Subject: Mine clearance machine for our field teams

We are a humanitarian demining organisation. Our deminers still clear farmland by hand, and we want a machine to go ahead of them. We need a radio-controlled, armoured tracked vehicle that carries a soil tiller in front and breaks or sets off the mines. We would take four a year and can pay about 450,000 euros each.

It should till 250 mm deep and at least 1.7 m wide in one pass, and its tracks must stay on tilled ground. It will meet anti-personnel mines every day and must bring itself home after an anti-tank mine; trials follow CWA 15044. It must climb 25 degrees, reach 5 km/h between fields, and lift the tiller clear over a 1.4 m bank.

It travels with the tiller on in a 20-foot container: door 2,340 mm wide and 2,280 mm high, inside length 5,890 mm. Local trucks limit it to 13.5 t. At the back we need an ISO 730 category II hitch for implements of up to 1,023 kg, which is our backhoe, with their centre of mass 600 mm behind the hitch points.

Days are dusty and reach 40 °C. One tank of fuel should last an eight-hour shift. The electrics are 24 V, like our trucks. If the radio link is lost, everything must stop by itself. Daily checks must need no tools, and two people should be able to take the tiller off in the field.

The builder is a heavy-plate fabricator. Its press brake takes 3.2 m, and for four machines a year nobody will pay for casting patterns or press dies.

---

**What the container leaves for the tiller**

The door is 2,340 mm wide, so the tiller gets 2,320. The rotor needs a drive at its end. A motor on each shaft end is simplest, but a 90 cc piston motor is 280 mm long. With the side plates' outer faces 985 mm from the middle, that makes 2 x (985 + 280) = 2,530 mm, which doesn't pass the door. The two motors therefore lie inside the frame, above the rotor, and toothed belts in cases 175 mm deep bring the power down outside the side plates. That leaves 1,895 mm of tilled width. The tracks are 1,640 mm over their shoes, so 127 mm of tilled ground remains beside each.

**A rotor for 250 mm**

At full depth the rotor's axis is 190 mm above the ground. A 300 mm tube then clears the surface by 40 mm, which gives a radius of 440 mm at the pick tips. The 48 picks stand on three helices, 39 mm apart across the width. The two motors at 400 bar, geared 71:28, give a peak of 2.6 kNm, or 5.9 kN at the tips. The rated 2.0 kNm at 592 rpm is 124 kW, from a 186 kW diesel.

Skids beside the rotor set the depth. They run outside the tilled width, so the outer one rides on untouched ground. They are 12 mm wear steel on countersunk screws, to be replaced.

**Armour within 13.5 t**

The skin is mostly 10 mm wear steel of 450 HB, with 6 mm doors. Doubling it would add 78.5 kg/m2 over about 30 m2, or 2.4 t, and take the 11.9 t machine past the truck's limit. Thickness goes where the blast is: three more 10 mm liners lie under the tiller's shield, each on 12 screws. Two hydraulic dampers join the tiller to the arms' nose. Each has a 40 mm bore and pushes 50 kN at 400 bar (1,257 mm2 x 40 MPa). At the grille, the side doors and the hood's back, air passes between overlapping bent slats that leave no straight line through. The cowl's sides and back and the arms have plain slots, which a splinter can pass. A cut hose there can start a fire, so the arms' slots need bolted 10 mm covers and the cowl's sides and back slats like the grille's.

**Lifting over a bank**

From full depth to clear of a 1.4 m bank, the tiller rises 1.65 m. An arm pivoted at the bow would be about 0.8 m long and couldn't rise that far even in half a turn. The pivots therefore stand amidships on two towers, and the arms are 1,933 mm long to the coupler's pins. They reach full depth at 28 degrees below the position drawn. At 30 degrees above it the tiller is still level and its picks are 1.62 m up.

Two cylinders of 90 mm bore push 151 kN each, after losses at 250 bar. At that height their lever is 286 mm, which gives 86 kNm. The tiller with soil asks 2,350 kg x 9.81 x 2.4 m = 55 kNm, and the rest carries the arms. At the very top, 55 degrees up, the cylinders give only 51 kNm. The tiller with soil asks about 44 of that and the arms most of the rest, so the last few degrees are to be tested; the bank doesn't need them. The 40 mm pins at the cylinders see 159 kN / (2 x 1,193 mm2) = 67 MPa in shear.

One cylinder of 100 mm bore tilts the coupler. Its pull of 140 kN on the shortest lever, 130 mm, gives 18 kNm. The loaded tiller asks at most 2,350 x 9.81 x 0.67 m = 15.4 kNm.

**Tracks that stay loaded**

Each track has a bought final drive with motor, brake and 50:1 gearing. On a 25 degree slope the machine asks 49 kN, plus 11 kN of rolling drag at a tenth of the load. At a sprocket radius of 271 mm that is 8.1 kNm a side, against 12 rated and 19 peak.

Frames fixed to the hull would be simpler, but one front end would hang in the air over a hollow. Each frame swings on a 90 mm stub axle, and an equaliser beam joins their front halves. It swings 4.25 degrees on a half span of 462 mm, or 34 mm each way. The recoil spring is fitted at 103 kN. Rated torque in reverse puts 88 kN on the idler, so the idler stays put.

**Plate, a brake and a boring mill**

The price and the volume rule out castings. Nearly everything made is laser-cut plate, bent where a bend saves a seam, with sawn and turned pieces welded in. A hull side bent from bow to stern would be 3.4 m long, too much for the 3.2 m brake. The sides stop at 3.0 m and the stern is a separate box that holds the fuel tank.

Welding moves holes, so the bores that must line up are cut afterwards: axle seats, arm pivots, coupler forks and rotor ends. Shims take up the play in the forks. Wear steel is used for the skin, the arms, the track frames' boxes and the wearing parts; forks and most ribs are S355, and the pins are 42CrMo4.

Engine, pumps, valves, coolers, chains, rollers, cylinders, bearings and belts are bought.

**Oil and current to a moving tool**

Each rotor motor takes 135 L/min, which is 8 m/s in a 19 mm hose. The hoses leave the hood in hanging loops under a guard, run inside the arms and nose, and loop again to the tiller. There it parts at six quick couplings and two plugs.

Two 12 V batteries in series give 24 V. Coils and pump controls hang on one rail behind two force-guided relays. Loss of the link or a stop button drops that rail: pumps return to neutral, brakes close and the engine stops, whatever the processor does.

**Building and servicing it**

The hull is welded, bored and painted, then takes its axles and equaliser. The track frames are built aside and slid on. Fuel tank, stern brace, engine, oil tank, radiator and electrics go in from above, then cowl, hood and hitch. Arms and coupler follow, and the finished tiller hooks on last.

Four doors and two hatches with spring bolts open on the daily service points. The cowl tips forward after four screws. Its struts give 1,940 Nm against 2,100, so someone must start the lift with about 150 N at its rear edge.

**Against the brief**

- Depth 250 mm: met in geometry; the pace in hard soil is to be tested.
- Width 1.7 m: met, 1,895 mm. Tracks on tilled ground: met on a straight pass; with 127 mm to spare, turns belong on cleared ground.
- Blast: to be tested under CWA 15044.
- Slope of 25 degrees: met on torque; grip is to be tested. Speed: met, 352 degrees/s x 1.68 m a turn = 5.9 km/h.
- Bank of 1.4 m: met, 1.62 m.
- Container: met, but tightly. Width leaves 10 mm a side and height is 2,041 mm. Length is about 5.80 m only with the hitch raised and the tiller tipped back some 10 degrees.
- Mass: met, 11.9 t with fluids.
- Hitch: met on lift, not on strength. The implement asks 1,023 x 9.81 x 1.3 m = 13.0 kNm; the cylinder gives 118 kN x 0.176 m = 20.8 at its weakest. The hitch's head is estimated at 310 MPa under full force, in 20 mm S355 that yields at 345, and is to be tested. That is too little for a hanging load: 30 mm plates must bring it to 310 x 20 / 30 = 207 MPa, on a longer pin.
- Eight hours: missed at rated load, where the rotor alone takes 124 kW. The tank's 239 L allows 30 L/h, an average of about 114 kW; at full power it lasts five hours. Full power asks 239 x 186 / 114 = 390 L, so a second tank must add 151 L; its place is to be worked out and a shift's use tested.
- 40 °C: to be tested, with the cowl's new slats in place, as the oil cooler's air leaves through them. The rear fans' 4.5 m3/s warms by 26 K with 130 kW.
- 24 V: met. Stop on lost link: built in, to be tested.
- Daily checks without tools: met under the hood; missed on the tiller, where a look at each belt means undoing four screws. The belt hatches need flush catches turned by hand, over a screwed-on grid that keeps fingers off the belt. Greasing needs a grease gun, but that is upkeep, not a check. Taking the tiller off: to be tested; it needs spanners for four M20 bolts and the dampers' two upper pins.
- Price: not costed. Flat plate, no patterns or dies, and bought drives serve it.

The skids on untilled ground and the small lift margin at the very top are the trade-offs I accept; the open slots in arms and cowl are not. Hose bundles still need their clamps set out on the first machine.

None of these changes is in the model you see next; all of them must be before its release.

design.py (build123d, millimetres) builds the pieces and their assembly, and ends with product, the parts list, where each made piece names the folder of its shop programs. Its other words: bodies: what moves as one, the first standing still; joins: how the copies of a body hold; joints: a tree, each at 0 in the pose drawn; stops: copies that meet at the end of a range; loops: pins that close a linkage; couples: gears, screws, belts and cables; springs: their two ends; cables: drawn only; order: each copy with the way it comes from, and how far; show: about six seconds of the product at work; bends: pressed aside as the other moves; digs: goes into the ground; yearly: how many are made in a year; spec: the ratings, loads, sizes and flows of such a product; drives: what moves each axis; tools: tool points with their payload. Part 1 of 6:

FILE: design.py
"""Digger D-250: a radio-controlled, armoured, tracked demining machine with its tiller. x forward, y left, z up; arms raised 28 degrees."""

import math
from contextlib import contextmanager

from build123d import *


# Plate
T = 10  # armour, wear steel 450 HB
BEND = 3  # inner bend radius of wear steel, in thicknesses
LUG = 20
SLIP = 0.3  # play of a turned part in a cut hole
RUN = 0.08  # play of a journal in its bush
TIGHT, CLOSE_IN = 0.09, 0.07  # a bush in its boss, and what its bore loses when it is pressed in
LEAD_IN, SHIM_T = 1, 2  # chamfer of a fork's bore; shims are picked from 0.5 to 4 to suit each fork as it is welded
CLEAR = {4: 4.5, 6: 6.6, 8: 9, 10: 11, 12: 13.5, 16: 17.5, 20: 22}
PITCH = {4: 0.7, 6: 1, 8: 1.25, 10: 1.5, 12: 1.75, 16: 2, 20: 2.5}
HEX = {6: (10, 4), 8: (13, 5.3), 10: (16, 6.4), 12: (18, 7.5), 16: (24, 10), 20: (30, 12.5)}  # ISO 4017: across flats, head
NUT = {10: 8.4, 12: 10.8, 16: 14.8, 20: 18}  # ISO 4032
SINK = 27.2  # countersink for M12, ISO 10642
# Screws are class 10.9, nuts class 10; all are set with thread locker.

# Pins: diameter, grip. A keeper plate in a slot, or a welded flag, keeps each from sliding and from turning.
PINS = {"Pivot pin": (60, 180), "Tower pin": (40, 180), "Knee pin": (40, 130), "Coupler pin": (50, 152), "Fork pin": (40, 100), "Tilt pin": (40, 110),
        "Equaliser pin": (50, 108), "Frame pin": (50, 122), "Foot pin": (25, 90)}
PIN_END, PIN_SLOT = 18, 6
SEATS = {"Axle": 100, "Spigot": 90, "Pivot": 70, "Leg": 60, "Beam": 60, "Hitch": 50}  # bores of the bosses, H7
GREASE_WAY, GREASE_HOLE, NIPPLE = 9, 5, (10, 1, 8)  # every pin is greased, by a nipple DIN 71412, M10 x 1
EYE_BUSH = 50  # hardened, in the lift cylinders' eyes
KEEPER, KEEPER_PITCH = (80, 30, 8), 50
EYE_W, FORK_GAP = 58, 60
FORK_Y = (FORK_GAP + LUG) / 2

# Track
TRACK_Y, SHOE_W, SHOE_T, GROUSER, GROUSER_X = 620, 400, 12, 28, 60
SHOE_BOLTS, SHOE_BOLT_D, LINK_WEB = [(x * 27, y * 46.5) for x in (-1, 1) for y in (-1, 1)], 14, 14
LINK, LINKS, RAIL_IN, RAIL_OUT, RAIL_Y, LINK_BUSH = 160, 42, 35, 40, (28, 65), 40
PIN_Z = RAIL_OUT + SHOE_T + GROUSER
SPROCKET, SPROCKET_TEETH, SPROCKET_T, SPROCKET_TIP, SPROCKET_PHASE = (-1075, 440), 21, 25, 288, 150
SPROCKET_R = LINK / 2 / math.sin(2 * math.pi / SPROCKET_TEETH)
IDLER_R = 315  # to the chain's pins
IDLER_Z = PIN_Z + IDLER_R
RECOIL, SAG, HEEL_X = 50, 45, -860
ROLLER_R, ROLLER_PAD, ROLLER_BOLT, PAD_HALF = 65, 42, (36, 122), (54, 136)
ROLLER_Z = PIN_Z + RAIL_IN + ROLLER_R
ROLLER_PITCH = 290
ROLLER_X = [-770 + k * ROLLER_PITCH for k in range(7)]
CARRIER_X, CARRIER_Z = (-430, 920), 665
DRIVE_PILOT, DRIVE_PCD, HUB_D, HUB_PCD, DRIVE_BOLTS = 210, 250, 250, 290, 16
DRIVE_PLATE_T, SPOT_FACE, SPOT_D, DRIVE_CLAMPS = 25, 1.5, 290, [(x, SPROCKET[1] + z) for x in (-900, -810) for z in (-70, 70)]  # holes to clamp it by
DRIVE_RIB, DRIVE_RIB_T = [(SPROCKET[0], 155), (-630, 97)], 15  # x, and height over the sprocket's axis

# Track frame; half widths are from the middle of the track
FRAME_HALF, FRAME_TOP, FRAME_END = 100, 580, (-780, 1535)
FLANGE_T, FLANGE_Y, FLANGE_X = 12, (85, 148), (-830, 1390)
GUARD_Z = ROLLER_Z + ROLLER_PAD - FLANGE_T
FRAME_Z = GUARD_Z + 2 * FLANGE_T
GUSSET_X = [ROLLER_X[0] + (k + 0.5) * ROLLER_PITCH / 2 for k in range(15)]
GUARD_BOLT_X, GUARD_SEAM, GUARD_FOOT = [*[x + ROLLER_PITCH / 2 for x in ROLLER_X], 1260], (883, 886), 62
GUIDE_X, GUIDE_H, GUIDE_D, GUIDE_PLAY, GUIDE_RIB_X = (1050, 1545), 100, 45, 0.6, (1070, 1210, 1350, 1490)
GUIDE_NECK = 76  # the slot in a frame's side; the yoke's blocks are grooved for its edges, so that both prongs share a side load
# The recoil spring gives 1030 N/mm: 103 kN as fitted, where the rated torque in reverse asks 88, and 154 kN at the stop, where the peak asks 140
SPRING_X, SPRING_L, SPRING_D, SPRING_WIRE, YOKE_BACK = -360, 710, 174, 42, 335
RECOIL_T, RECOIL_HALF, RECOIL_BOLT, TIE_ROD, TIE_THREAD = 25, 88, (55, 30), 48, 150
AXLE_THREAD, AXLE_WAY, AXLE_TUBE, AXLE_FILLET, AXLE_FLOAT, AXLE_COLLAR, FRAME_SWING = 30, 12, (114.3, 20), 5, 5, 4, 1.6
# The axles' seats are bored in line in the welded hull, and set out from the hole of the equaliser's pin; the axles are pressed in and dowelled
AXLE_SEAT, AXLE_SEAT_Y, SPIGOT_L, SPIGOT_FILLET, AXLE_DOWEL, DOWEL_HOLE, DOWEL_Y = 140, (335, 470), 130, 4, (16, 60), 15.98, 362
SWING, AXLE_D, AXLE_BOSS, AXLE_HALF, AXLE_ROOT = (-690, 450), 90, 130, 125, 120
AXLE_END, WASHER_T, WASHER_PCD = AXLE_HALF + AXLE_COLLAR + AXLE_FLOAT, 15, 60
CAP_D, CAP_PCD, CAP_RING, CAP_THREAD = 170, 150, 54, 20
CONE, STEP, WINDOW = (705, 437), (170, 440), (392, 410)
BEAM, BEAM_T, BEAM_END, BEAM_BOSS, BEAM_GAP, BEAM_SWING, BULKHEAD_T = (735, 490), 60, 80, 80, 78, 4.25, 15
BEAM_BOSS_L, BEAM_SLOT = 68, 80  # the end play between the bulkheads takes up their welded sizes
BALL_Y, BALL_EYE, BALL_GAP, GREASE_AT = 462, 52, 82, (300, 610)  # of the 11 beside the eye, the swing takes 3 and the welding may take 6
LONG_GUIDE_X = (BEAM[0] + BALL_GAP / 2 + LUG, GUIDE_X[1])
BALL, RACE, SPHERE, RACE_TIGHT, RACE_SHOULDER, RACE_GROOVE = (50, 35), (75, 28), 66, 0.02, 68, (78, 2.65)  # spherical plain bearing GE 50, ISO 12240-1; groove to DIN 472

# Hull, to the inside of the plates
FLOOR_Z, KEEL_Y, CHINE, KNUCKLE_Z, SHOULDER, DECK_Z = 310, 310, (390, 380), 916, (655, 1040), 1125
DECK_T, KEEL_T, STERN_T, RIB_X, TOWER_RIB_X = 15, 20, 20, (-1380, -880, -560, -60), 400
HULL_Y, SIDE_Y, RIM_Z = CHINE[0], SHOULDER[0] + T, DECK_Z - DECK_T
BOW_X, BOW_RAKE, BOW_CORNER_Z, CHIN, CHIN_FOOT_X = 1445, 0.41, 800, (335, 720), 1150
WALL_X, STERN_X, MID_X, BAY_Y = -1470, -1900, 345, 385
# A track motor's port block reaches into the hull, where a spanner gets at its unions through the rear belly cover; it swings 11 in a gap of 16
HOSE_PORT, PORT_COLLAR, DRIVE_NECK, PORT_FACE_Y, HOSE_END = (SPROCKET[0], 485), (152.4, 5, 25), 110, 305, 80
BOOT_L, BOOT_T, BOOT_GRIP, BOOT_CUFF, BAND = 78, 2, 0.5, 18, (0.7, 12)
BELLY_X, BELLY, BELLY_OPENING, LIMBER = (-1130, 170), 300, 210, 40  # under the engine's sump, and under the oil tank
SHOULDER_SCREWS, RIM_SCREWS, BOW_RIB = [(1245, 545), (1245, 480), (1328, 480), (-375, 555), (-1085, 555)], [(-160, 1082), (-125, 1082)], (652, 1505, 1030)
TOWER_Y, TOWER_X, TOWER_Z = (SIDE_Y + LUG / 2, 845 - LUG / 2), (300, 540), (960, 1135, 1328)
TOWER_WEB, TOWER_TOP_X, TOWER_TOP_T, TOWER_HOSES = (308, 970), 230, 15, (48, 1078, 24)
HOOD_LUG_X, HOOD_LUG_Z = (-1830, 60), 1082

# Cowl, to the inside of the plates
COWL_T, COWL_BASE, COWL_TOP, COWL_REAR, COWL_FRONT = 10, 1127, 1940, MID_X + 2 * T, 1359
COWL_LEAN, COWL_RAKE, COWL_Y, COWL_FRONT_Y, COWL_CORNER_X = 0.2165, 0.735, 632, (505, 436), 1292
MOUTH_Y, MOUTH_Z, FAN_WALL_X, FAN_Z, FAN_R, FAN_PLATE = 310, (1212, 1703), 840, 1495, 265, 630
FAN_GUARD_T, FAN_BOLTS = 3, [(y, z) for y in (-285, 285) for z in (-130, 130)]
COWL_HINGE, COWL_RIB_Y, COWL_RIB_T, HINGE_GAP, HINGE_T = (1492, 1110), 480, 15, 16, 12
# The cowl's weight asks 2100 Nm. Its two struts give 1940 when shut, at 1.3 times their rating, and lock at 51 degrees, short of its balance
HINGE_SLEEVE, STAY, STAY_Y, STAY_THREAD = 26, ((1150, 520), (1070, 1440)), 355, 22
GRILLE_T, GRILLE_RIM, BROW_SCREWS = 5, 52, (1875, (-350, -117, 117, 350))
COWL_BOLTS = [(s * y, z) for s in (-1, 1) for y, z in ((550, 1330), (466, 1720))]
ANTENNA_X, HEIGHT = 660, 2041

# Air passes the armour between slats bent to a ridge. Each reaches up behind the next, so that no straight line leads through
SLAT_T, SLAT_LEG, SLAT_ANGLE, SLAT_PITCH, SLAT_CHEEK = 4, 45, 35, 26, 5
GRILLE_SLAT, HOOD_SLAT, SLATS = 580, 450, {"Grille": 21, "Door": 10, "Back": 20}
GRILLE_BAR, GRILLE_SLATS_AT, DOOR_SLATS_AT, BACK_SLATS_AT = 28, (0, 8), (-50, 0), (295, 1490)

HOOD_T, HOOD_EAVE, HOOD_ROOF, HOOD_NOTCH = 10, 1620, (540, 1784), (180, 1580)
HOOD_Y, HOOD_X = SIDE_Y - HOOD_T, (STERN_X + HOOD_T, MID_X - 2)
HATCH, HATCHES = (620, 760), [(-1120, -100), (0, 100)]  # over the engine, and over the oil tank
DOOR, DOOR_T, DOORS = (680, 430), 6, [(-1340, 1365), (-600, 1365)]  # to the batteries, the isolator, the fuel filler, the control box and the valves
HINGE_BACK, HINGE_UP, DOOR_SWING, LATCH_D, LATCH_BODY, LATCH_THROW = 14, 16, 110, 16, (50, 28), 18
HOSE_GAP, HOSE_GUARD_X, HOSE_GUARD = (-205, -75, 1520), (-215, 165), (835, 1560)

# Power pack
ENGINE, ENGINE_FEET, FOOT_Y, FOOT_Z, MOUNT_H = (-330, 0, 860), (-100, -900), 330, -100, 50
SAE_3 = [(428.6 / 2 * math.cos(math.radians(a)), 428.6 / 2 * math.sin(math.radians(a))) for a in (60, 90, 120, 240, 270, 300)]  # flywheel housing SAE 3
ANGLE = (120, 15)
PUMP_X, PUMP_Y, SAE_C = 150, 165, 181  # pump pads SAE C, two bolts
STACKS = {"exhaust": (-330, 250, 90), "intake": (-130, -250, 160)}  # on the engine: x, y, diameter
TANK_T, FUEL_TANK, OIL_TANK = 4, (370, 1140, 592), (394, 884, 540)  # over its 160 L of oil, a tenth of the oil tank is air
FUEL_AT, OIL_AT, OIL_FEET = (WALL_X - T - 8 - FUEL_TANK[0] / 2, 0, CHINE[1] + T), (130, 0, DECK_Z + T), (135, 475)
OIL_FILLER, FUEL_FILLER, FILLER_THREAD, RISER = (90, 380), (113, 480), (60, 2), (60.3, 5, 280)
FILTER_AT, SENDER_AT, TANK_FLANGE, TANK_PCD = (0, 150), (90, -470), (90, 150, 15), 124
FILTER_PORT_Z = OIL_AT[2] + OIL_TANK[2] + TANK_FLANGE[2] + 50  # the return hose comes level through the mid bulkhead
# Under the oil tank, each with its ball valve: suction of the travel pumps' and of the rotor pump's charge, the case drains, and the tank's drain
OIL_PORTS, STUB_BORE, STUB_L, STUB_THREAD, COCK_L = [(-20, -PUMP_Y), (-20, PUMP_Y), (-60, 0), (60, 0)], 32, 40, (42, 2, 20), 80
SUCTION_AT, SUCTION_BORE, SUCTION_THREAD, SUCTION_COCK_L = (70, PUMP_Y), 50, (60, 2, 20), 110  # the gear pump's own: 131 L/min at 1.1 m/s
# Hoses, outside. DN19 carries a motor's 135 L/min at 8 m/s; the gear pump's oil goes out in DN25 at 4.4 m/s, and back in DN32 at 2.7
DN19, DN25, DN32, DN50, RETURN_AT = 32, 38, 42, 64, (-500, 1235)
PUMP_DRAIN, ROTOR_DRAIN = 27, 19  # case drains of low-pressure hose, DN19 and DN12
COOLANT_HOSE, CHARGE_AIR_HOSE = 53, 68  # bores of 45 and 60
FUEL_DRAIN, DRAIN_BOSS = (60, -300), 44
RADIATOR_X, RADIATOR_Z, RADIATOR_CORNER = -1642, DECK_Z + T + FAN_PLATE / 2 + 5, 40
# The pack of 153 kg hangs between two posts on four rubber mounts, in the plane of its centre of mass
RADIATOR_POST_X, RADIATOR_POST_H, RADIATOR_MOUNTS = -1730, 495, (105, 445)
# The radiator's two fans pass 4.5 m3/s, which 130 kW warm by 26 K; a seal leads all of it out through the hood's back
RADIATOR_HALF, RADIATOR_FANS, COOLER_DEPTH, SEAL_W, SEAL_T = 547, (-276, 276), 230, 25, 25
VALVE_AT, VALVE_SECTIONS, VALVE_PITCH, VALVE_FEET = (-490, -520), 7, 42, [(x, y) for x in (-171, 171) for y in (-60, 60)]
HEAT_SHIELD, HEAT_SHIELD_Y, HEAT_SHIELD_SCREWS = (540, 295, 2), (378, 408), [(x, 396) for x in (-200, 200)]
BATTERY, BATTERY_AT = (513, 189, 223), [(-1060, 517), (-450, 517)]  # EN 50342 size A, 12 V 120 Ah
BOX, BOX_T, BOX_AT = (300, 190, 100), 4, (-1000, -520)
LID, RIM_T, GASKET, GASKET_T, SPACER_T = (320, 234), 6, (300, 186, 12), 2.5, 2  # the spacer lets the lid squeeze the gasket by a fifth
BOX_FEET = [(x * (BOX[0] / 2 + 22), y * 60) for x in (-1, 1) for y in (-1, 1)]
LID_SCREWS = [(x, y * (LID[1] / 2 - 10)) for x in (-144, -48, 48, 144) for y in (-1, 1)]  # outside the gasket and the walls
BOARD, BOARD_HOLES, STANDOFF = (160, 150, 1.6), [(x, s * y) for x, y in ((-74, 50), (0, 69), (74, 50)) for s in (-1, 1)], 12
BOARD_CORNER, PLUGS = 3, {"supply": (-72, 30), "stop": (-70, 12), "sensors": (-70, -13), "valves": (72, 34), "pumps": (72, -12)}
SOCKETS, SHELLS, SOCKET_Z, LEDS_AT = (-55, 0, 55), (32, 25, 20), 50, (-36, -30)
# No plug fits another socket. Of each: its end of the box, its place, its contacts, and the angle of its second key
BOX_SOCKETS = {"Supply socket": (-1, 2, "2 poles of 40 A", 180), "Receiver socket": (-1, 1, "8 poles", 90), "Stop socket": (-1, 0, "4 poles", 90),
               "Sensor socket": (1, 0, "26 poles", 120), "Valve socket": (1, 1, "22 poles", 150), "Pump socket": (1, 2, "19 poles", 150)}
EARTH_AT, EARTH_BOSS = (-755, 430), (40, 20)
RECEIVER_AT, ISOLATOR_AT, STOP_AT, HULL_SENSOR_AT = (-1340, -520), (-1425, 520), (520, 1050), (415, -300)

PIVOT, KNEE_PIN, LIFT_BASE, LIFT_RANGE = (290, 1435), (1345, 1835), (420, 1030), (-55, 31)  # the skids meet level ground at 28
ARM_Y, ARM_W, PIVOT_BOSS = 755, 130, 100
ARM_TOP = [(232, 1530), (1205, 2135), (1390, 2134), (1625, 2068)]
ARM_BELLY = [(480, 1453), (1110, 1783)]
ARM_ROOT = [(320, 1369), (255, 1358), (212, 1400), (205, 1475)]
ARM_SLOT = [(851, 1888, 18), (906, 1768, 18), (440, 1535, 12), (415, 1575, 12)]
CREASE, CHEEK_ANGLE = [ARM_TOP[-1], (1510, 1757)], 22
NOSE = [ARM_TOP[-1], (1879, 1949), (1950, 1785), (1868, 1576), (1590, 1716)]
CHEEK_WINDOW = [(1655, 1978, 35), (1780, 1930, 45), (1828, 1825, 45), (1768, 1700, 45), (1582, 1784, 35)]
CHEEK_HOLES, CHEEK_LAP = [(1655, 1998), (1822, 1892), (1778, 1680), (1565, 1790)], 42
ARM_HOLES = [(1403, 1829), (1235, 1879), (969, 1959), (1034, 1817)]
NOSE_HATCH, NOSE_HATCH_POINT, NOSE_WINDOW_Y = (210, 940), 17, 150
NOSE_OPENING, NOSE_BRIDGE = (NOSE_HATCH[0] - 70, NOSE_HATCH[1] - 90), 240  # under the hatch the roof runs on over the tilt lugs
NOSE_SCREWS = [(x, y) for x in (-88, 88) for y in (-450, 0, 450)]
ROOF_SCREWS = [(x, s * y) for x, y in ((-80, 590), (40, 560)) for s in (-1, 1)]  # carry the clamps of the hoses in the nose
LEG_Y, LEG_W, LEG_T, LEG_BOSS, LEG_END = 510, 100, 15, 80, 58
LEG_FRONT, LEG_BACK = [(1945, 1895), (2222, 1385)], [(1892, 1566), (1996, 1508), (2064, 1437), (2135, 1322)]
SPINE_Y, SPINE_HOLE, SPINE_TOP = 160, (1981, 1696), [(1886, 1948), (1992, 1890), (2060, 1722)]
DAMPER_Y, DAMPER_TOP, DAMPER_SPARE, DAMPER_FOOT, DAMPER_PIN, DAMPER_GAP = 615, (1980, 1864), (1968, 1668), (2366, 1440), 25, 30
DAMPER_GRIP, DAMPER_THREAD = DAMPER_GAP + 2 * T + 0.3, 20
# A damper's foot stands in a pocket of the tiller's back: its lever about the coupler's pin is 160 to 235 over the whole tilt, and nothing stands out to meet the coupler
POCKET = [(2455, 1700), (2455, 1425), (2342, 1385), (2342, 1320)]
POCKET_W, POCKET_T, POCKET_CHEEK, POCKET_MOUTH, POCKET_SILL = 60, 6, 15, 114, 1365
TILT_BASE, TILT_PIN, TILT_RANGE = (1720, 1835), (2275, 1500), (-33, 30)
CAMERA_HOOD = [(0, 0), (75, 55), (190, 55)]

# Coupler
COUPLER_PIN, FACE_X, FACE_T, FACE_Z, HORN_Y, HORN_T = (2215, 1258), 2332, 15, (1195, 1390, 1577), 341.5, 25
FACE_BACK, FACE_Y = FACE_X - FACE_T, LEG_Y + PINS["Coupler pin"][1] / 2
FLAG_SCREW, FLAG_T = (61, 30), 10  # the flag's screw: how far from its pin, and at what angle
TORQUE_BOX, EAR_T, EAR_R, EAR_BASE = (100, 180, 12.5), 25, 50, 170  # for the tilt cylinder's push of 196 kN
TORQUE_BOX_AT = (FACE_BACK - TORQUE_BOX[0] / 2, FACE_Z[1] - TORQUE_BOX[1] / 2)
TOOL_BOLTS = [(s * 395, z) for s in (-1, 1) for z in (1255, 1500)]

ROTOR, ROTOR_R, WORK_W, TOOL_W, TOOL_L = (2860, 1073), 440, 1895, 2320, 1205
# The picks stand on three helices, each of one whole turn. Three neighbours cancel each other's force, and the sixteen threes their couples.
# What welding leaves is taken out on the balancing machine, to G16 of ISO 21940-11, by weights tacked to the rotor's ends
TUBE_D, TUBE_WALL, TUBE_HALF, ROTOR_HALF, PICKS, HELICES, PICK_ANGLE = 300, 25, 885, 945, 48, 3, 45
PICK_D, PICK_HEAD, HOLDER_D, HOLDER_L, HOLDER_NOSE, TINE_T = 25, 70, 50, 86, 14, 25  # the holder's nose is hardened, and stands clear of the weld
TOOL_Y, TOOL_BASE, CASE_T = 965, 895, 8  # the picks reach 250 under the skids
CASE_Y = (TOOL_Y + LUG, TOOL_W / 2 - 18)
BAR, BAR_WALL, BAR_Z = 120, 8, 1550
TOOL_BACK = [(FACE_X, 960), (FACE_X, 1610), (2432, 1710), (2950, 1710), (FACE_X + TOOL_L - BAR - 2, 1608)]
SHIELD = [(FACE_X + T, 1083), (2452, 1386), (2706, 1563), (FACE_X + TOOL_L - BAR, 1563)]
CASE_HATCH, CASE_HATCH_AT, RIDGE_Y = (230, 200), (2530, 1490), (-780, -520, 0, 520, 780)
LINER_SCREWS = [(x, y) for x in (-70, 70) for y in range(-825, 826, 330)]
CASE = [(2346, TOOL_BASE), (2346, 1604), (2438, 1696), (2740, 1696), (3085, 1130), (3060, TOOL_BASE)]
POSTS, POST, POST_THREAD = [(2358.5, 1010), (2358.5, 1380), (2670, 1683.5)], 25, 26
SKID_BARS, SKID_BAR, SKID_T = (2460, 2680, 3005), (40, 25), 12
CASE_SEAL, SILL_GAP, CASE_DRAIN_Z = (22, 10), 8, TOOL_BASE + 20  # the skid squeezes the seal under the case's sill by a fifth
MOTOR_PILOT, MOTOR_PCD, MOTOR_SQUARE, MOTOR_L = 140, 180, (165, 20), 280  # flange 140 B4 of ISO 3019-2
MOTOR_HOLE, MOTOR_PLATE, MOTOR_PLATE_T, MOTOR_SLOTS = (190, 180), 284, 15, [(x, y) for x in (-45, 45) for y in (-112, 112)]
SLOT_WASHER = (13, 35, 5)  # DIN 6340; it bridges a slot of the motor's plate
MOTOR_HATCH, MOTOR_HATCH_AT = (300, 230), (2610, 650)  # over the motors' ports
PORT_PLATE, PORT_PLATE_AT, PORT_PLATE_T = (200, 160), (195, 1480), 15  # carries a motor's quick couplings and its socket
MAIN_PORTS, DRAIN_PORT, PICKUP_PORT = [(-34, 22), (34, 22)], (-25, -32), (25, -32)
MAIN_COUPLING, SMALL_COUPLING, COUPLING_STUD = (55, 110, 36), (36, 80, 24), 55  # their bulkhead studs end in 24 degree cones, 25S and 16S of ISO 8434-1
LOCK_NUTS = {"Main lock nut": (MAIN_COUPLING[2], 46, 9), "Small lock nut": (SMALL_COUPLING[2], 32, 7)}
ROTOR_SLOT, FILLER_SCREWS, FILLER_Z = 98, (-72, 72), TOOL_BASE + 23
FUNNEL, FUNNEL_H = (39, 82, 94), (35, 42)  # throat, mouth and outside: it finds a horn that stands 23 off
STAND_X, STAND_Z, STAND, STAND_SLEEVE, STAND_L, STAND_DROP, STAND_PIN_Z = (2280, 3315), (1040, 1190), (50, 5), (60, 4), 600, 420, 1150
JACK, JACK_GAP, JACK_Z = (50, 28, 20), 15, 11  # the screw that tensions the belt
BELT_PITCH, BELT_W, BIG_TEETH, SMALL_TEETH, PULLEY_Y = 14, 68, 71, 28, (1040, 1116)
BELT_SPAN, BELT_ANGLE = 590.7, 126.5  # for a belt of 135 teeth, 14M-1890
# Sealed spherical roller bearings BS2-2216. Two rings locate the right one; the left one floats by 4 each way
BEARING, RACEWAY, FLOAT, HOUSING_NOSE, HOUSING_D, HOUSING_PCD = (80, 140, 40), 124, 4, 170, 250, 214
STUB_Y, STUB_FLANGE, STUB_PCD, STUB_COLLAR, STUB_END, KEY = 910, 236, 206, 90, 70, (20, 12, 63)  # key DIN 6885 A
END_T, END_RELIEF, STUB_PILOT, LABYRINTH_T, SHAFT_THREAD = 35, (176, 1), 100, 6, 42
CURTAIN_Z, CURTAIN_SCREWS = 985, [-900 + 300 * k for k in range(7)]
KNIFE_AT = (ROTOR[0], ROTOR[1] + HOUSING_NOSE / 2 + 8)  # 3 off the labyrinth's rim

# Rear hitch, ISO 730 category II
HITCH, HITCH_BASE, TOP_LINK, LINK_ANGLE = (-1960, 500), (-1965, 1085), (-1950, 1195), 184
HEAD_RIB, HEAD_FOOT = 34, 800  # the head runs down the stern as a rib, in front of the cylinder
HITCH_Y, HITCH_TUBE_D, HITCH_WALL, HITCH_RANGE = 435, 139.7, 16, (-19, 45)  # the lower hitch points go from 226 to 959 over the ground
LINK_L, LINK_T, HOOK_L, TUBE_AT, CRANK_AT, HITCH_BALL = 700, 25, 95, 400, 230, (28.7, 56, 45)
BRACE, BRACE_BOLTS, BRACE_THREAD = (130, 1150, 25), [s * y for y in (90, 130, 515, 555) for s in (-1, 1)], 30  # across the stern, behind the hitch's head
BRACE_Z = RIM_Z - BRACE[2] / 2 - 7.5  # under the seam between stern and deck
SERVICE_PORTS, SERVICE_SOCKET = [(260, 1050), (320, 1050)], (380, 1050)  # oil and current for the implement
PROP, PROP_T, PROP_AT, PROP_SCREWS, PROP_BOLT = (580, 54, 80), 8, (-280, 740), (-230, 230), 65  # the lift's service prop, stowed on the stern

# Cylinders: bore, outside, rod, pin, eye width, where the barrel starts and ends, from the rod's eye to the piston's back.
CYLINDERS = {"Lift": (90, 102, 50, 40, EYE_W, 65, 830, 920), "Tilt": (100, 115, 50, 40, EYE_W, 65, 425, 440),
             "Hitch": (100, 115, 50, 40, EYE_W, 65, 385, 385), "Damper": (40, 50, 22, DAMPER_PIN, DAMPER_GAP - 2, 45, 400, 390)}
PORT_BLOCK = {"Lift": 300, "Tilt": 135, "Hitch": 130}  # where the block of ports starts along the barrel

FORE, LEFT, UP = Vector(1, 0, 0), Vector(0, 1, 0), Vector(0, 0, 1)
SIDES = {-1: "right", 1: "left"}
CUT = Mode.SUBTRACT


# ---- Geometry

def polar(r, angle, centre=(0, 0)):
    return centre[0] + r * math.cos(math.radians(angle)), centre[1] + r * math.sin(math.radians(angle))


def ring(d, count, start=0, centre=(0, 0)):
    return [polar(d / 2, start + 360 * k / count, centre) for k in range(count)]


def shifted(at, points):
    return [(at[0] + x, at[1] + y) for x, y in points]


def heading(a, b):
    return math.degrees(math.atan2(b[1] - a[1], b[0] - a[0]))


def between(a, b, share=0.5):
    return a[0] + (b[0] - a[0]) * share, a[1] + (b[1] - a[1]) * share


def touch(point, centre, r, turn):
    """The angle at which a line from the point touches the circle."""
    return heading(centre, point) + turn * math.degrees(math.acos(r / math.dist(point, centre)))


def inset(points, d):
    """A closed outline moved by d to the right of its direction."""
    moved = []
    for a, b, c in zip([points[-1], *points], points, [*points[1:], points[0]]):
        turn = (heading(b, c) - heading(a, b) + 180) % 360 - 180
        moved.append(polar(d / math.cos(math.radians(turn / 2)), heading(a, b) + turn / 2 - 90, b))
    return moved


def both_sides(*points):
    """A symmetric outline from its half."""
    return [*points, *[(-p[0], *p[1:]) for p in reversed(points)]]


def xyz(point, y=0):
    return Vector(point[0], y, point[1])


def bow(z):
    return BOW_X + (DECK_Z - z) * BOW_RAKE


def cowl_side(z):
    return COWL_Y - (z - COWL_BASE) * COWL_LEAN


def cowl_front(z, out=0):
    return COWL_FRONT - (z - COWL_BASE) * COWL_RAKE + out * math.hypot(1, COWL_RAKE)


def cheek(point):
    """Half the inner width of the nose at (x, z)."""
    ahead = math.dist(CREASE[1], point) * math.sin(math.radians(heading(*CREASE[::-1]) - heading(CREASE[1], point)))
    return ARM_Y + ARM_W / 2 - T - ahead * math.tan(math.radians(CHEEK_ANGLE))


def keeper_screws(centre, d, angle):
    middle = polar(d / 2 - PIN_SLOT + KEEPER[1] / 2 + 0.2, angle, centre)
    return [polar(KEEPER_PITCH / 2, angle + turn, middle) for turn in (-90, 90)]


def chain_pins(idler_x):
    """The chain's pins, from the sprocket along the ground, round the idler and back over the carrier rollers."""
    def arc(centre, r, start, end):
        return [polar(r, start + (end - start) * k / 600, centre) for k in range(601)]
    idler, heel, top = (idler_x, IDLER_Z), (HEEL_X, PIN_Z), CARRIER_Z + ROLLER_R + RAIL_IN
    rear, front = CARRIER_X
    fore, aft = (front + LINK, top), (rear - LINK, top)
    slack = [(front - LINK - (front - rear - 2 * LINK) * k / 100, top - SAG * math.sin(math.pi * k / 100)) for k in range(101)]
    path = [*arc(SPROCKET, SPROCKET_R, SPROCKET_PHASE, touch(heel, SPROCKET, SPROCKET_R, -1) % 360), heel,
            *arc(idler, IDLER_R, -90, touch(fore, idler, IDLER_R, -1)), fore, *slack, aft, *arc(SPROCKET, SPROCKET_R, touch(aft, SPROCKET, SPROCKET_R, 1), 300)]
    pins = [path[0]]
    for a, b in zip(path, path[1:]):
        while math.dist(pins[-1], b) >= LINK and len(pins) <= LINKS:
            slant = math.radians(heading(a, b) - heading(a, pins[-1]))
            gap = math.dist(a, pins[-1])
            pins.append(a := polar(gap * math.cos(slant) + math.sqrt(LINK ** 2 - (gap * math.sin(slant)) ** 2), heading(a, b), a))
    return pins


def tensioned(near=1300, far=1450):
    """Where the grease cylinder holds the idler when the chain is closed."""
    for _ in range(20):
        middle = (near + far) / 2
        near, far = (middle, far) if heading(SPROCKET, chain_pins(middle)[-1]) % 360 > SPROCKET_PHASE else (near, middle)
    return near


IDLER = (tensioned(), IDLER_Z)
CHAIN = chain_pins(IDLER[0])[:LINKS]
CHAIN_LINKS = list(zip(CHAIN, CHAIN[1:] + CHAIN[:1]))

CHIN_CORNER = [Vector(bow(CHIN[1]), *CHIN), Vector(bow(BOW_CORNER_Z), HULL_Y, BOW_CORNER_Z), Vector(CHIN_FOOT_X, KEEL_Y, FLOOR_Z)]
CHIN_SLANT = (CHIN_CORNER[1] - CHIN_CORNER[0]).cross(CHIN_CORNER[2] - CHIN_CORNER[0])
CHINE_END = Vector(bow(BOW_CORNER_Z) + (BOW_CORNER_Z - CHINE[1]) * CHIN_SLANT.Z / CHIN_SLANT.X, *CHINE)
CHIN_CORNER.insert(2, CHINE_END)
COWL_TOP_CORNER = cowl_front(COWL_TOP) - (cowl_side(COWL_TOP) - COWL_FRONT_Y[1]) * (COWL_FRONT - COWL_CORNER_X) / (COWL_Y - COWL_FRONT_Y[0])
COWL_SIDE = [Vector(x, cowl_side(z), z) for x, z in ((COWL_REAR, 1195), (COWL_CORNER_X, COWL_BASE), (COWL_TOP_CORNER, COWL_TOP), (COWL_REAR, COWL_TOP))]
COWL_CORNER = [COWL_SIDE[1], Vector(COWL_FRONT, COWL_FRONT_Y[0], COWL_BASE), Vector(cowl_front(COWL_TOP), COWL_FRONT_Y[1], COWL_TOP), COWL_SIDE[2]]
NOSE_IN = inset(NOSE, T)
NOSE_HALF = [min(cheek(polar(out, heading(*edge) + 90, b)) for edge in ((a, b), (b, c)) for out in (0, T)) - 0.6 * (b == NOSE_IN[0])
             for a, b, c in zip([NOSE_IN[-1], *NOSE_IN], NOSE_IN, [*NOSE_IN[1:], NOSE_IN[0]])]
NOSE_BACK = (NOSE_IN[-1], NOSE_IN[0])
FRONT_POSTS = [polar(POST / 2, heading(*CASE[k:k + 2]) - 90, between(*CASE[k:k + 2], share)) for k, share in ((3, 0.45), (4, 0.45))]
SILL = shifted(between(CASE[5], CASE[4], SILL_GAP / (CASE[4][1] - TOOL_BASE)), [(-POST / 2, POST / 2)])[0]  # a post along the case's lowest front edge
MOTOR = polar(BELT_SPAN, BELT_ANGLE, ROTOR)
HITCH_END, HITCH_TUBE, HITCH_PIN = (polar(r, LINK_ANGLE, HITCH) for r in (LINK_L, TUBE_AT, CRANK_AT))
PICK_TIP = (ROTOR_R, 0)
HOLDER_FACE = polar(-PICK_HEAD, -PICK_ANGLE, PICK_TIP)


# ---- Placing. Flat plates are drawn about their middle plane, so that one piece serves both sides.

def side(y):
    return Plane.XZ.offset(-y).location


def cross(x):
    return Plane.YZ.offset(x).location


def along(point, way, across=None):
    """The piece's z along way."""
    return Plane(point, across or (LEFT if abs(way.X) > 0.99 else FORE if abs(way.X) < 1e-9 else LEFT.cross(way)), way).location


def lying(a, b, y=0, lift=0):
    """Midway between two points (x, z), the piece's x from a to b, its z to the left of that, lifted along z."""
    angle = heading(a, b)
    return Plane(xyz(polar(lift, angle + 90, between(a, b)), y), xyz(polar(1, angle)), xyz(polar(1, angle + 90))).location


def pointing(a, b, y=0):
    """At a, the piece's x toward b."""
    return Pos(xyz(a, y)) * Rot(0, -heading(a, b), 0)


def on_facet(corners, thickness, s=1):
    """The middle plane of a plate that lies outside these corners of the left side, or of their mirror image."""
    flip = lambda v: Vector(v.X, s * v.Y, v.Z)
    u = (corners[1] - corners[0]).normalized()
    normal = u.cross(corners[2] - corners[0]).normalized()
    return Plane(flip(corners[0] + normal * math.copysign(thickness / 2, normal.Y)), flip(u), flip(u).cross(flip(normal.cross(u))))


def in_plane(plane, points):
    return [tuple(plane.to_local_coords(Vector(p)))[:2] for p in points]


# ---- Sketch features

def outline(*points, mode=Mode.ADD):
    """A closed outline; a third number rounds that corner."""
    face = Face(Wire.make_polygon([p[:2] for p in points]))
    if face.normal_at().Z < 0:
        face = Face(Wire.make_polygon([p[:2] for p in reversed(points)]))
    for radius in sorted({p[2] for p in points if len(p) > 2}):
        corners = [Vector(p[:2]) for p in points if p[2:] == (radius,)]
        face = face.fillet_2d(radius, [v for v in face.vertices() if any((v.center() - c).length < 1e-6 for c in corners)])
    add(face, mode=mode)


def eye(centre, r, *points):
    """An outline, counter-clockwise through the points, that closes round an eye."""
    outline(*points, polar(r, touch(points[-1][:2], centre, r, 1), centre), centre, polar(r, touch(points[0][:2], centre, r, -1), centre))
    with Locations(centre):
        Circle(r)


def holes(d, *points):
    with Locations(*points):
        Circle(d / 2, mode=CUT)


def window(centre, w, h, r):
    with Locations(centre):
        RectangleRounded(w, h, r, mode=CUT)


def pin_seat(centre, d, keeper_angle):
    """The hole for a pin, and the tapped holes for its keeper."""
    holes(d + SLIP, centre)
    holes(10, *keeper_screws(centre, d, keeper_angle))


def fork_bore(centre, d, keeper_angle):
    """A pin's bore that is bored in line after welding, and the tapped holes for its keeper."""
    holes(d, centre)
    holes(10, *keeper_screws(centre, d, keeper_angle))


def louvres(centre, length, count, pitch=36, slot=20):
    with Locations(centre), GridLocations(0, pitch, 1, count):
        SlotOverall(length, slot, mode=CUT)


def sleeve(bore, outside, start, end, edge=1):
    """The section of a ring with chamfered edges."""
    a, b = bore / 2, outside / 2
    outline((a + edge, start), (b - edge, start), (b, start + edge), (b, end - edge), (b - edge, end), (a + edge, end), (a, end - edge), (a, start + edge))


# ---- Solid features

def folded(facets, thickness, radius, out):
    """A plate bent on the brake. Each facet shares an edge with the next; the metal lies on the side out of the first."""
    facets = [[Vector(p) for p in facet] for facet in facets]
    normal = Face(Wire.make_polygon(facets[0])).normal_at()
    normals, flats, solids = [normal if normal.dot(out) > 0 else -normal], list(facets), []
    for k, (a, b) in enumerate(zip(facets, facets[1:])):
        p, q = [v for v in a if any((v - w).length < 1e-6 for w in b)]
        edge, normal = (q - p).normalized(), normals[-1]
        into = [(m - edge * m.dot(edge)).normalized() for m in (sum(f, Vector()) / len(f) - p for f in (a, b))]
        angle, turn, inward = (-into[0]).get_angle(into[1]), into[1].cross(into[0]).normalized(), into[1].dot(normal) > 0
        r = radius + thickness * inward
        back, spans = r * math.tan(math.radians(angle / 2)), []
        for i, way in zip((k, k + 1), into):
            kept, span = [], []
            for v, w in zip(flats[i], flats[i][1:] + flats[i][:1]):
                dv, dw = (v - p).dot(way) - back, (w - p).dot(way) - back
                kept += [v] * (dv > 0)
                if dv * dw < 0:
                    kept.append(v + (w - v) * (dv / (dv - dw)))
                    span.append((kept[-1] - p).dot(edge))
            flats[i] = kept
            spans.append(span)
        start, end = (p + into[0] * back + edge * u for u in (max(map(min, spans)), min(map(max, spans))))
        section = Face(Wire.make_polygon([start, end, end + normal * thickness, start + normal * thickness]))
        solids.append(Solid.revolve(section, angle, Axis(start + normal * (r if inward else -r), turn)))
        normals.append(normal.rotate(Axis((0, 0, 0), turn), angle))
    solids += [Solid.extrude(Face(Wire.make_polygon(f)), n * thickness) for f, n in zip(flats, normals)]
    add(solids[0].fuse(*solids[1:], tol=1e-5).solid())


def strip(points, half, thickness, radius=None):
    """A strip bent along points (x, z), half wide to each side. Its metal lies to the left, or with a negative thickness to the right."""
    halves = half if isinstance(half, list) else [half] * len(points)
    rows = [(xyz(p, -h), xyz(p, h)) for p, h in zip(points, halves)]
    folded([[*a, *b[::-1]] for a, b in zip(rows, rows[1:])], abs(thickness), radius or BEND * abs(thickness), xyz(polar(thickness, heading(*points[:2]) + 90)))


def block(x, y, z, r=0, mode=Mode.ADD):
    """A box between pairs of coordinates, its edges along x rounded."""
    (x0, x1), (y0, y1), (z0, z1) = sorted(x), sorted(y), sorted(z)
    box = Solid.make_box(x1 - x0, y1 - y0, z1 - z0, Plane((x0, y0, z0)))
    add(box.fillet(r, box.edges().filter_by(Axis.X)) if r else box, mode=mode)


def drums(points, way, d, length, mode=Mode.ADD):
    add([Solid.make_cylinder(d / 2, length, Plane(p, z_dir=way)) for p in points], mode=mode)


def lead_in(centre, d, thickness):
    """Chamfers both mouths of a bore through a plate."""
    add([Solid.make_cone(d / 2 + LEAD_IN, d / 2, LEAD_IN, Plane((*centre, k * thickness / 2), z_dir=UP * -k)) for k in SIDES], mode=CUT)


def thread(d, points, way, length, male=False, pitch=None):
    return [{"male": male, "d": d, "pitch": pitch or PITCH[d], "from": list(Vector(p)), "to": list(Vector(p) + way * length)} for p in points]


def tap(name):
    """The tapped holes of a bought unit."""
    for t in THREADS[name]:
        if not t["male"]:
            run = Vector(t["to"]) - Vector(t["from"])
            drums([t["from"]], run, t["d"], run.length, CUT)


MOTOR_FLANGE = ring(MOTOR_PCD, 4, 45)
FAN_MOTOR_FLANGE = ring(130, 4, 45)
RADIATOR_FAN_BOLTS = [(z, y) for y, z in FAN_BOLTS]
SPINDLE_BOLTS = ring(DRIVE_PCD, DRIVE_BOLTS, 180 / DRIVE_BOLTS)
TANK_SCREWS = ring(TANK_PCD, 4, 45)

THREADS = {
    "Roller axle": thread(16, [(x * ROLLER_BOLT[0], y * ROLLER_BOLT[1], ROLLER_PAD) for x in (-1, 1) for y in (-1, 1)], -UP, 32),
    "Track adjuster": thread(TIE_ROD, [(-RECOIL_T, 0, 0)], -FORE, TIE_THREAD, True, 3),
    "Adjuster nut": thread(TIE_ROD, [(0, 0, 0)], UP, 38, False, 3),
    "Drive spindle": thread(16, [(*p, -FRAME_HALF - SPOT_FACE) for p in SPINDLE_BOLTS], UP, 26),
    "Drive hub": thread(16, [(*p, -SPROCKET_T / 2) for p in ring(HUB_PCD, DRIVE_BOLTS)], -UP, 26),
    "Engine": thread(10, [(0, *p) for p in SAE_3], -FORE, 22),
    "Engine mount": thread(16, [(0, 0, MOUNT_H)], -UP, 25) + thread(16, [(0, 0, 0)], -UP, 16, True),
    "Pump drive": thread(16, [(PUMP_X, s * PUMP_Y + k * SAE_C / 2, 0) for s in SIDES for k in SIDES], -FORE, 30),
    "Oil cooler": thread(10, [(*p, 0) for p in FAN_BOLTS], -UP, 22),
    "Radiator": thread(10, [(*p, 0) for y in RADIATOR_FANS for p in shifted((y, 0), RADIATOR_FAN_BOLTS)], -UP, 22)
    + [t for s in SIDES for t in thread(16, [(s * RADIATOR_HALF, DECK_Z + h - RADIATOR_Z, RADIATOR_POST_X - RADIATOR_X) for h in RADIATOR_MOUNTS], FORE * -s, 30)],
    "Radiator mount": thread(16, [(0, 0, MOUNT_H)], -UP, 25) + thread(16, [(0, 0, 0)], -UP, 26, True),
    "Cowl stay": thread(12, [(0, HULL_Y - STAY_Y, 0)], -LEFT, STAY_THREAD) + thread(12, [(math.dist(*STAY), MOUTH_Y + COWL_T - STAY_Y, 0)], LEFT, STAY_THREAD),
    "Ball valve": thread(STUB_THREAD[0], [(0, 0, 0)], UP, STUB_THREAD[2], False, STUB_THREAD[1]),
    "Suction valve": thread(SUCTION_THREAD[0], [(0, 0, 0)], UP, SUCTION_THREAD[2], False, SUCTION_THREAD[1]),
    "Drain plug": thread(20, [(0, 0, 0)], -UP, 14, True, 1.5),
    "Small coupling": thread(SMALL_COUPLING[2], [(0, 0, 0)], -UP, COUPLING_STUD, True, 1.5),
    "Small lock nut": thread(SMALL_COUPLING[2], [(0, 0, 0)], UP, LOCK_NUTS["Small lock nut"][2], False, 1.5),
    "Fan motor": thread(8, [(*p, 0) for p in FAN_MOTOR_FLANGE], UP, 16),
    "Main coupling": thread(MAIN_COUPLING[2], [(0, 0, 0)], -UP, COUPLING_STUD, True, 2),
    "Main lock nut": thread(MAIN_COUPLING[2], [(0, 0, 0)], UP, LOCK_NUTS["Main lock nut"][2], False, 2),
    "Motor shaft": thread(12, [(0, 0, PULLEY_Y[1] - CASE_Y[0] - 2)], -UP, 28),
    "Filler cap": thread(60, [(0, 0, 0)], UP, 20, False, 2),
    "Antenna": thread(12, [(0, 0, 0)], -UP, 14, True, 1),
    "Standoff": thread(4, [(0, 0, STANDOFF)], -UP, 8) + thread(4, [(0, 0, 0)], -UP, 6, True),
    "Fan shaft": thread(8, [(0, 0, -50)], UP, 20),
    "Grease nipple": thread(NIPPLE[0], [(0, 0, 0)], -UP, 5.5, True, NIPPLE[1]),
    "Sight glass": thread(20, [(0, 0, 0)], -UP, 9, True, 1.5),
    "Socket": thread(20, [(0, 0, 0)], -UP, 12, True, 1.5),
    **{name: thread(SHELLS[::end][k], [(0, 0, 0)], -UP, 12, True, 1.5) for name, (end, k, *_) in BOX_SOCKETS.items()},
    "Stop button": thread(20, [(0, 0, 0)], -UP, 30, True, 1.5),
}


# ---- Fasteners, pins and bushes

def make_bolt(d, length):
    flats, head = HEX[d]
    with BuildPart() as part:
        with BuildSketch():
            RegularPolygon(flats / 2, 6, major_radius=False)
        extrude(amount=head)
        drums([(0, 0, 0)], -UP, d, length)
        chamfer(part.edges().sort_by(Axis.Z)[0], 0.6)
    return part.part


def make_cap_screw(d, length):
    with BuildPart() as part:
        drums([(0, 0, 0)], UP, 1.5 * d, d)
        drums([(0, 0, 0)], -UP, d, length)
        with BuildSketch(Plane.XY.offset(d)):
            RegularPolygon({4: 3, 12: 10, 16: 14}[d] / 2, 6, major_radius=False)
        extrude(amount=-0.55 * d, mode=CUT)
    return part.part


def make_sunk_screw(d, length):
    with BuildPart() as part:
        with BuildSketch(Plane.XZ):
            outline((0, 0), (1.12 * d, 0), (d / 2, -0.62 * d), (d / 2, -length), (0, -length))
        revolve(axis=Axis.Z)
        with BuildSketch():
            RegularPolygon(d / 3, 6, major_radius=False)
        extrude(amount=-0.36 * d, mode=CUT)
    return part.part


def make_nut(d, flats=None, height=None):
    with BuildPart() as part:
        with BuildSketch():
            RegularPolygon((flats or HEX[d][0]) / 2, 6, major_radius=False)
            Circle(d / 2, mode=CUT)
        extrude(amount=height or NUT[d])
    return part.part


def make_grease_nipple():
    with BuildPart() as part:
        with BuildSketch(Plane.XZ):
            outline((0, -5.5), (5, -5.5), (5, 0), (4, 0), (4, 5), (2.4, 7.5), (3.25, 10), (2, 12.5), (0, 12.5))
        revolve(axis=Axis.Z)
        with BuildSketch():
            RegularPolygon(5.5, 6, major_radius=False)
        extrude(amount=4)
    return part.part


def make_grommet(hole, bore):
    """Pushes into plate of 10, barb first."""
    with BuildPart() as part:
        with BuildSketch(Plane.XZ):
            r, face = hole / 2, T / 2
            outline((bore / 2, face + 3), (r + 3, face + 3), (r + 3, face), (r, face), (r, -face), (r + 1.2, -face), (r - 1, -face - 4), (bore / 2, -face - 4))
        revolve(axis=Axis.Z)
    return part.part


def make_circlip():
    """DIN 471, 25 x 1.2."""
    with BuildPart() as part:
        with BuildSketch():
            with Locations((0.6, 0)):
                Circle(15)
            Circle(23.9 / 2, mode=CUT)
            window((-14, 0), 10, 3, 0.5)
        extrude(amount=1.2)
    return part.part


def make_race_clip():
    """DIN 472, 75 x 2.5."""
    with BuildPart() as part:
        with BuildSketch():
            Circle(RACE_GROOVE[0] / 2)
            holes(67.5, (-1.2, 0))
            window((-36, 0), 14, 10, 0.5)
        extrude(amount=2.5)
    return part.part


def make_shim(bore, outside):
    """DIN 988."""
    return make_tube(outside, (outside - bore) / 2, SHIM_T)


def grease_end(name):
    """Where along a pin its nipple sits: away from the keeper, except on the tower's pin, whose inner end the hull covers."""
    return PIN_END if name == "Tower pin" else -PINS[name][1]


def make_pin(name, flagged=False):
    """z = 0 is the face of the lug that carries the keeper. Grease goes in at one end and comes out in the middle of the grip."""
    d, grip = PINS[name]
    r, end = (d - RUN) / 2, FLAG_T + 5 if flagged else PIN_END
    with BuildPart() as part:
        with BuildSketch(Plane.XZ):
            outline((0, -grip), (r - 1, -grip), (r, 3 - grip), (r, end - 1), (r - 1, end), (0, end))
        revolve(axis=Axis.Z)
        if not flagged:
            block((d / 2 - PIN_SLOT, d), (-d, d), (0, KEEPER[2] + SLIP), mode=CUT)
        mouth, middle = UP * grease_end(name), UP * (-grip / 2)
        drums([mouth], middle - mouth, NIPPLE[0], NIPPLE[2], CUT)
        drums([mouth], middle - mouth, GREASE_WAY, (middle - mouth).length + GREASE_HOLE, CUT)
        drums([middle], LEFT, GREASE_HOLE, d, CUT)
    return part.part


def make_pivot_pin():
    return make_pin("Pivot pin")


def make_tower_pin():
    return make_pin("Tower pin")


def make_knee_pin():
    return make_pin("Knee pin")


def make_coupler_pin():
    return make_pin("Coupler pin", True)


def make_pin_flag():
    """Welded to a coupler pin's end, in place of a keeper."""
    screw = (FLAG_SCREW[0], 0)
    with BuildPart() as part:
        with BuildSketch():
            eye((0, 0), 36, polar(16, -70, screw), polar(16, 70, screw))
            with Locations(screw):
                Circle(16)
            holes(PINS["Coupler pin"][0] + SLIP, (0, 0))
            holes(CLEAR[12], screw)
        extrude(amount=FLAG_T / 2, both=True)
    return part.part


def make_fork_pin():
    return make_pin("Fork pin")


def make_equaliser_pin():
    return make_pin("Equaliser pin")


def make_frame_pin():
    return make_pin("Frame pin")


def make_tilt_pin():
    return make_pin("Tilt pin")


def make_foot_pin():
    return make_pin("Foot pin")


def make_keeper():
    with BuildPart() as part:
        with BuildSketch():
            RectangleRounded(*KEEPER[:2], 4)
            holes(CLEAR[10], (-KEEPER_PITCH / 2, 0), (KEEPER_PITCH / 2, 0))
        extrude(amount=KEEPER[2] / 2, both=True)
    return part.part


def make_damper_pin():
    r = (DAMPER_PIN - RUN) / 2
    with BuildPart() as part:
        with BuildSketch(Plane.XZ):
            outline((0, 6), (16, 6), (17, 5), (17, 0), (r, 0), (r, 1 - DAMPER_GRIP), (r - 1, -DAMPER_GRIP), (0, -DAMPER_GRIP))
        revolve(axis=Axis.Z)
        drums([(0, 0, -DAMPER_GRIP)], UP, 10, DAMPER_THREAD, CUT)
    return part.part


def make_boss(bore, outside, length, edge=1):
    with BuildPart() as part:
        with BuildSketch(Plane.XZ):
            sleeve(bore, outside, -length / 2, length / 2, edge)
        revolve(axis=Axis.Z)
    return part.part


def make_bush(bore, seat, length, collar, collar_t, mouth=1):
    """A bronze bush; its collar lies on z = 0 and takes the side thrust."""
    a, b = (bore + CLOSE_IN) / 2, (seat + TIGHT) / 2
    with BuildPart() as part:
        with BuildSketch(Plane.XZ):
            outline((a + mouth, collar_t), (collar / 2, collar_t), (collar / 2, 0), (b, 0), (b, 2 - length), (b - 0.6, -length), (a + 0.5, -length), (a, 0.5 - length),
                (a, collar_t - mouth))
        revolve(axis=Axis.Z)
    return part.part


def make_axle_boss():
    return make_boss(SEATS["Axle"], AXLE_BOSS, 2 * AXLE_HALF)


def make_axle_bush():
    return make_bush(AXLE_D, SEATS["Axle"], 70, AXLE_ROOT, AXLE_COLLAR, 3.2)  # the wide chamfer clears the axle's fillet


def make_pivot_boss():
    return make_boss(SEATS["Pivot"], PIVOT_BOSS, ARM_W)


def make_pivot_bush():
    return make_bush(60, SEATS["Pivot"], 50, 90, 2.7)


def make_leg_boss():
    return make_boss(SEATS["Leg"], LEG_BOSS, LEG_W)


def make_leg_bush():
    return make_bush(50, SEATS["Leg"], 32, 76, 3.7)


def make_beam_boss():
    return make_boss(SEATS["Beam"], BEAM_BOSS, BEAM_BOSS_L)


def make_hitch_boss():
    return make_boss(SEATS["Hitch"], 70, FORK_GAP - 8 - 2 * SHIM_T)


def make_hitch_bush():
    return make_bush(40, SEATS["Hitch"], 21, 64, 3.7)


def make_tower_collar():
    return make_boss(40 + SLIP, 64, (TOWER_Y[1] - TOWER_Y[0] - LUG - FORK_GAP) / 2)


def make_knee_collar():
    return make_boss(40 + SLIP, 64, (ARM_W - 2 * T - FORK_GAP) / 2)


def make_damper_collar():
    return make_boss(DAMPER_PIN + SLIP, 45, (POCKET_W - DAMPER_GAP) / 2)


def make_eye_bush():
    """Its groove spreads the grease that comes out of the pin."""
    bore = CYLINDERS["Lift"][3]
    with BuildPart() as part:
        add(make_boss(bore, EYE_BUSH, EYE_W))
        Cylinder(bore / 2 + 1, GREASE_HOLE, mode=CUT)
    return part.part


def make_barrel(name):
    """A bought cylinder's barrel, from its eye along x, with the block of its ports and load-holding valve."""
    bore, outside, rod, pin, width, start, end, _ = CYLINDERS[name]
    with BuildPart() as part:
        drums([(0, -width / 2, 0)], LEFT, 1.9 * pin, width)
        block((0, start), (2 - width / 2, width / 2 - 2), (-0.7 * pin, 0.7 * pin))
        drums([(start, 0, 0)], FORE, outside, end - start)
        drums([(end - 40, 0, 0)], FORE, outside + {"Lift": 2, "Damper": 0}.get(name, 6), 30)
        if name != "Damper":
            block((PORT_BLOCK[name], PORT_BLOCK[name] + 80), (-25, 25), (0, -outside / 2 - 28))
        if name in ("Tilt", "Hitch"):
            drums([(start + 20, 0, 0)], -UP, 22, outside / 2 + 16)  # the stroke sensor's plug
        drums([(start + 12, 0, 0)], FORE, bore, end - start - 40, CUT)
        drums([(end - 30, 0, 0)], FORE, rod + 0.1, 30, CUT)
        drums([(0, -width / 2, 0)], LEFT, EYE_BUSH if name == "Lift" else pin, width, CUT)
    return part.part


def make_rod(name):
    """Its rod with eye and piston, from the eye along x."""
    bore, _, rod, pin, width, _, _, length = CYLINDERS[name]
    with BuildPart() as part:
        drums([(0, -width / 2, 0)], LEFT, 2 * pin, width)
        drums([(0, 0, 0)], FORE, rod, length)
        drums([(0.8 * pin, 0, 0)], FORE, width - 2, pin)
        if name == "Lift":
            drums([(1.8 * pin, 0, 0)], -FORE, 90, T)  # bears on the service prop
        drums([(length, 0, 0)], -FORE, bore - 0.1, 30)
        drums([(0, -width / 2, 0)], LEFT, EYE_BUSH if name == "Lift" else pin, width, CUT)
    return part.part


# ---- Track frames

FLANGE_BOLTS = [x + k * ROLLER_BOLT[0] for x in ROLLER_X for k in (-1, 1)]
ROLLER_BEAM_Z = ROLLER_Z + 85
RECOIL_FOOT = ROLLER_BEAM_Z + LUG - IDLER_Z


def make_frame_side():
    rear, front = FRAME_END
    low, high = IDLER_Z - GUIDE_NECK / 2, IDLER_Z + GUIDE_NECK / 2
    with BuildPart() as part:
        with BuildSketch():
            outline((rear, FRAME_Z), (FLANGE_X[1], FRAME_Z), (front, 280), (front, low), (1215, low, 10), (1215, high, 10), (front, high), (front, 505), (1440, FRAME_TOP),
                (rear + 20, FRAME_TOP), (rear, FRAME_TOP - 20))
            holes(AXLE_BOSS + SLIP, SWING)
            window(WINDOW, 66, 120, 10)
        extrude(amount=T / 2, both=True)
    return part.part


def make_frame_top():
    with BuildPart() as part:
        with BuildSketch():
            with Locations((155, 0)):
                Rectangle(1810, 2 * (FRAME_HALF - T))
        extrude(amount=T / 2, both=True)
    return part.part


def make_roller_beam():
    with BuildPart() as part:
        with BuildSketch():
            outline((-760, T - FRAME_HALF), (1040, T - FRAME_HALF), (1040, FRAME_HALF - T), (-760, FRAME_HALF - T))
            window((535, 0), 130, 110, 20)  # lets the mud out
            holes(CLEAR[12], *[(SPRING_X - RECOIL_T / 2, k * RECOIL_BOLT[0]) for k in SIDES])
        extrude(amount=LUG / 2, both=True)
    return part.part


def make_spring_seat():
    """Backs the recoil plate; the tie rod's nut passes through it."""
    with BuildPart() as part:
        with BuildSketch():
            outline(*both_sides((FRAME_HALF - T, ROLLER_BEAM_Z + LUG), (FRAME_HALF - T, FRAME_TOP - T)))
            holes(96, (0, IDLER_Z))
        extrude(amount=LUG / 2, both=True)
    return part.part


def make_recoil_plate():
    """Spring, adjuster and nut are drawn up against it on the bench, and go in and out of the frame as one shut cartridge."""
    with BuildPart() as part:
        with BuildSketch():
            RectangleRounded(2 * RECOIL_HALF, -2 * RECOIL_FOOT, 10)
            holes(TIE_ROD + 2, (0, 0))
        extrude(amount=RECOIL_T / 2, both=True)
        drums([(k * RECOIL_BOLT[0], RECOIL_FOOT, 0) for k in SIDES], LEFT, 12, RECOIL_BOLT[1], CUT)
    return part.part


def make_flange():
    """The strip under a frame side, to which rollers and guard are bolted; y = 0 is the line of bolts."""
    inner, outer = (y - ROLLER_BOLT[1] for y in FLANGE_Y)
    with BuildPart() as part:
        with BuildSketch():
            outline((FLANGE_X[0], inner), (FLANGE_X[1], inner), (FLANGE_X[1], outer, 10), (FLANGE_X[0], outer, 10))
            holes(CLEAR[16], *[(x, 0) for x in (*FLANGE_BOLTS, *GUARD_BOLT_X)])
        extrude(amount=FLANGE_T / 2, both=True)
    return part.part


def make_guard_flange():
    """Notched round the rollers' pads, so that the guard draws off sideways while the rollers carry the machine."""
    inner, outer, pad = (y - ROLLER_BOLT[1] for y in (*FLANGE_Y, PAD_HALF[1]))
    rear = FLANGE_X[0] - 25
    with BuildPart() as part:
        with BuildSketch():
            outline((rear, inner), (FLANGE_X[1], inner), (FLANGE_X[1], outer, 10), (rear, outer, 10))
            for x in ROLLER_X:
                window((x, inner), 2 * PAD_HALF[0] + 6, 2 * (pad - inner + 1), 2)
            holes(CLEAR[16], *[(x, 0) for x in GUARD_BOLT_X])
        extrude(amount=FLANGE_T / 2, both=True)
    return part.part


def make_gusset(height=80):
    reach = FLANGE_Y[1] - FRAME_HALF - 3
    with BuildPart() as part:
        with BuildSketch():
            outline((8, 0), (reach, 0), (reach, 10), (6, height), (0, height), (0, 8))
        extrude(amount=T / 2, both=True)
    return part.part


def make_guard_rib():
    return make_gusset(130)


def make_guard_plate(*corners):
    with BuildPart() as part:
        with BuildSketch():
            outline(*corners)
            for x in ROLLER_X:
                window((x, GUARD_Z), 2 * PAD_HALF[0] + 6, 150, 12)
        extrude(amount=T / 2, both=True)
    return part.part


def make_guard_skirt():
    return make_guard_plate((FLANGE_X[0] - 25, GUARD_Z), (FLANGE_X[0] - 25, 130), (FLANGE_X[0] + 30, GUARD_FOOT), (GUARD_SEAM[0], GUARD_FOOT), (GUARD_SEAM[0], GUARD_Z))


def make_guard_nose():
    return make_guard_plate((GUARD_SEAM[1], GUARD_Z), (GUARD_SEAM[1], GUARD_FOOT), (1200, GUARD_FOOT, 300), (FLANGE_X[1] - 10, GUARD_Z))


def make_idler_guide(span=GUIDE_X):
    """A length of channel along z, its back on y = 0."""
    with BuildPart() as part:
        with BuildSketch():
            outline(*both_sides((GUIDE_H / 2 + T, 0), (GUIDE_H / 2 + T, GUIDE_D), (GUIDE_H / 2, GUIDE_D), (GUIDE_H / 2, T)))
        extrude(amount=(span[1] - span[0]) / 2, both=True)
    return part.part


def make_long_guide():
    """The inner prong's channel runs back along the closed box, up to the equaliser's fork."""
    return make_idler_guide(LONG_GUIDE_X)


def make_guide_rib():
    half = GUIDE_H / 2 + T + 0.2
    with BuildPart() as part:
        with BuildSketch():
            outline(*both_sides((half, GUIDE_D), (half, 0), (130, 0), (130, 10), (half + 12, GUIDE_D + 16)))
        extrude(amount=FLANGE_T / 2, both=True)
    return part.part


def make_carrier_bracket():
    with BuildPart() as part:
        strip([(-100, -123), (-100, 0), (100, 0), (100, -123)], ROLLER_BOLT[1] - FRAME_HALF, -T, 20)
        drums([(k * ROLLER_BOLT[0], 0, 0) for k in (-1, 1)], -UP, CLEAR[16], T, CUT)
    return part.part
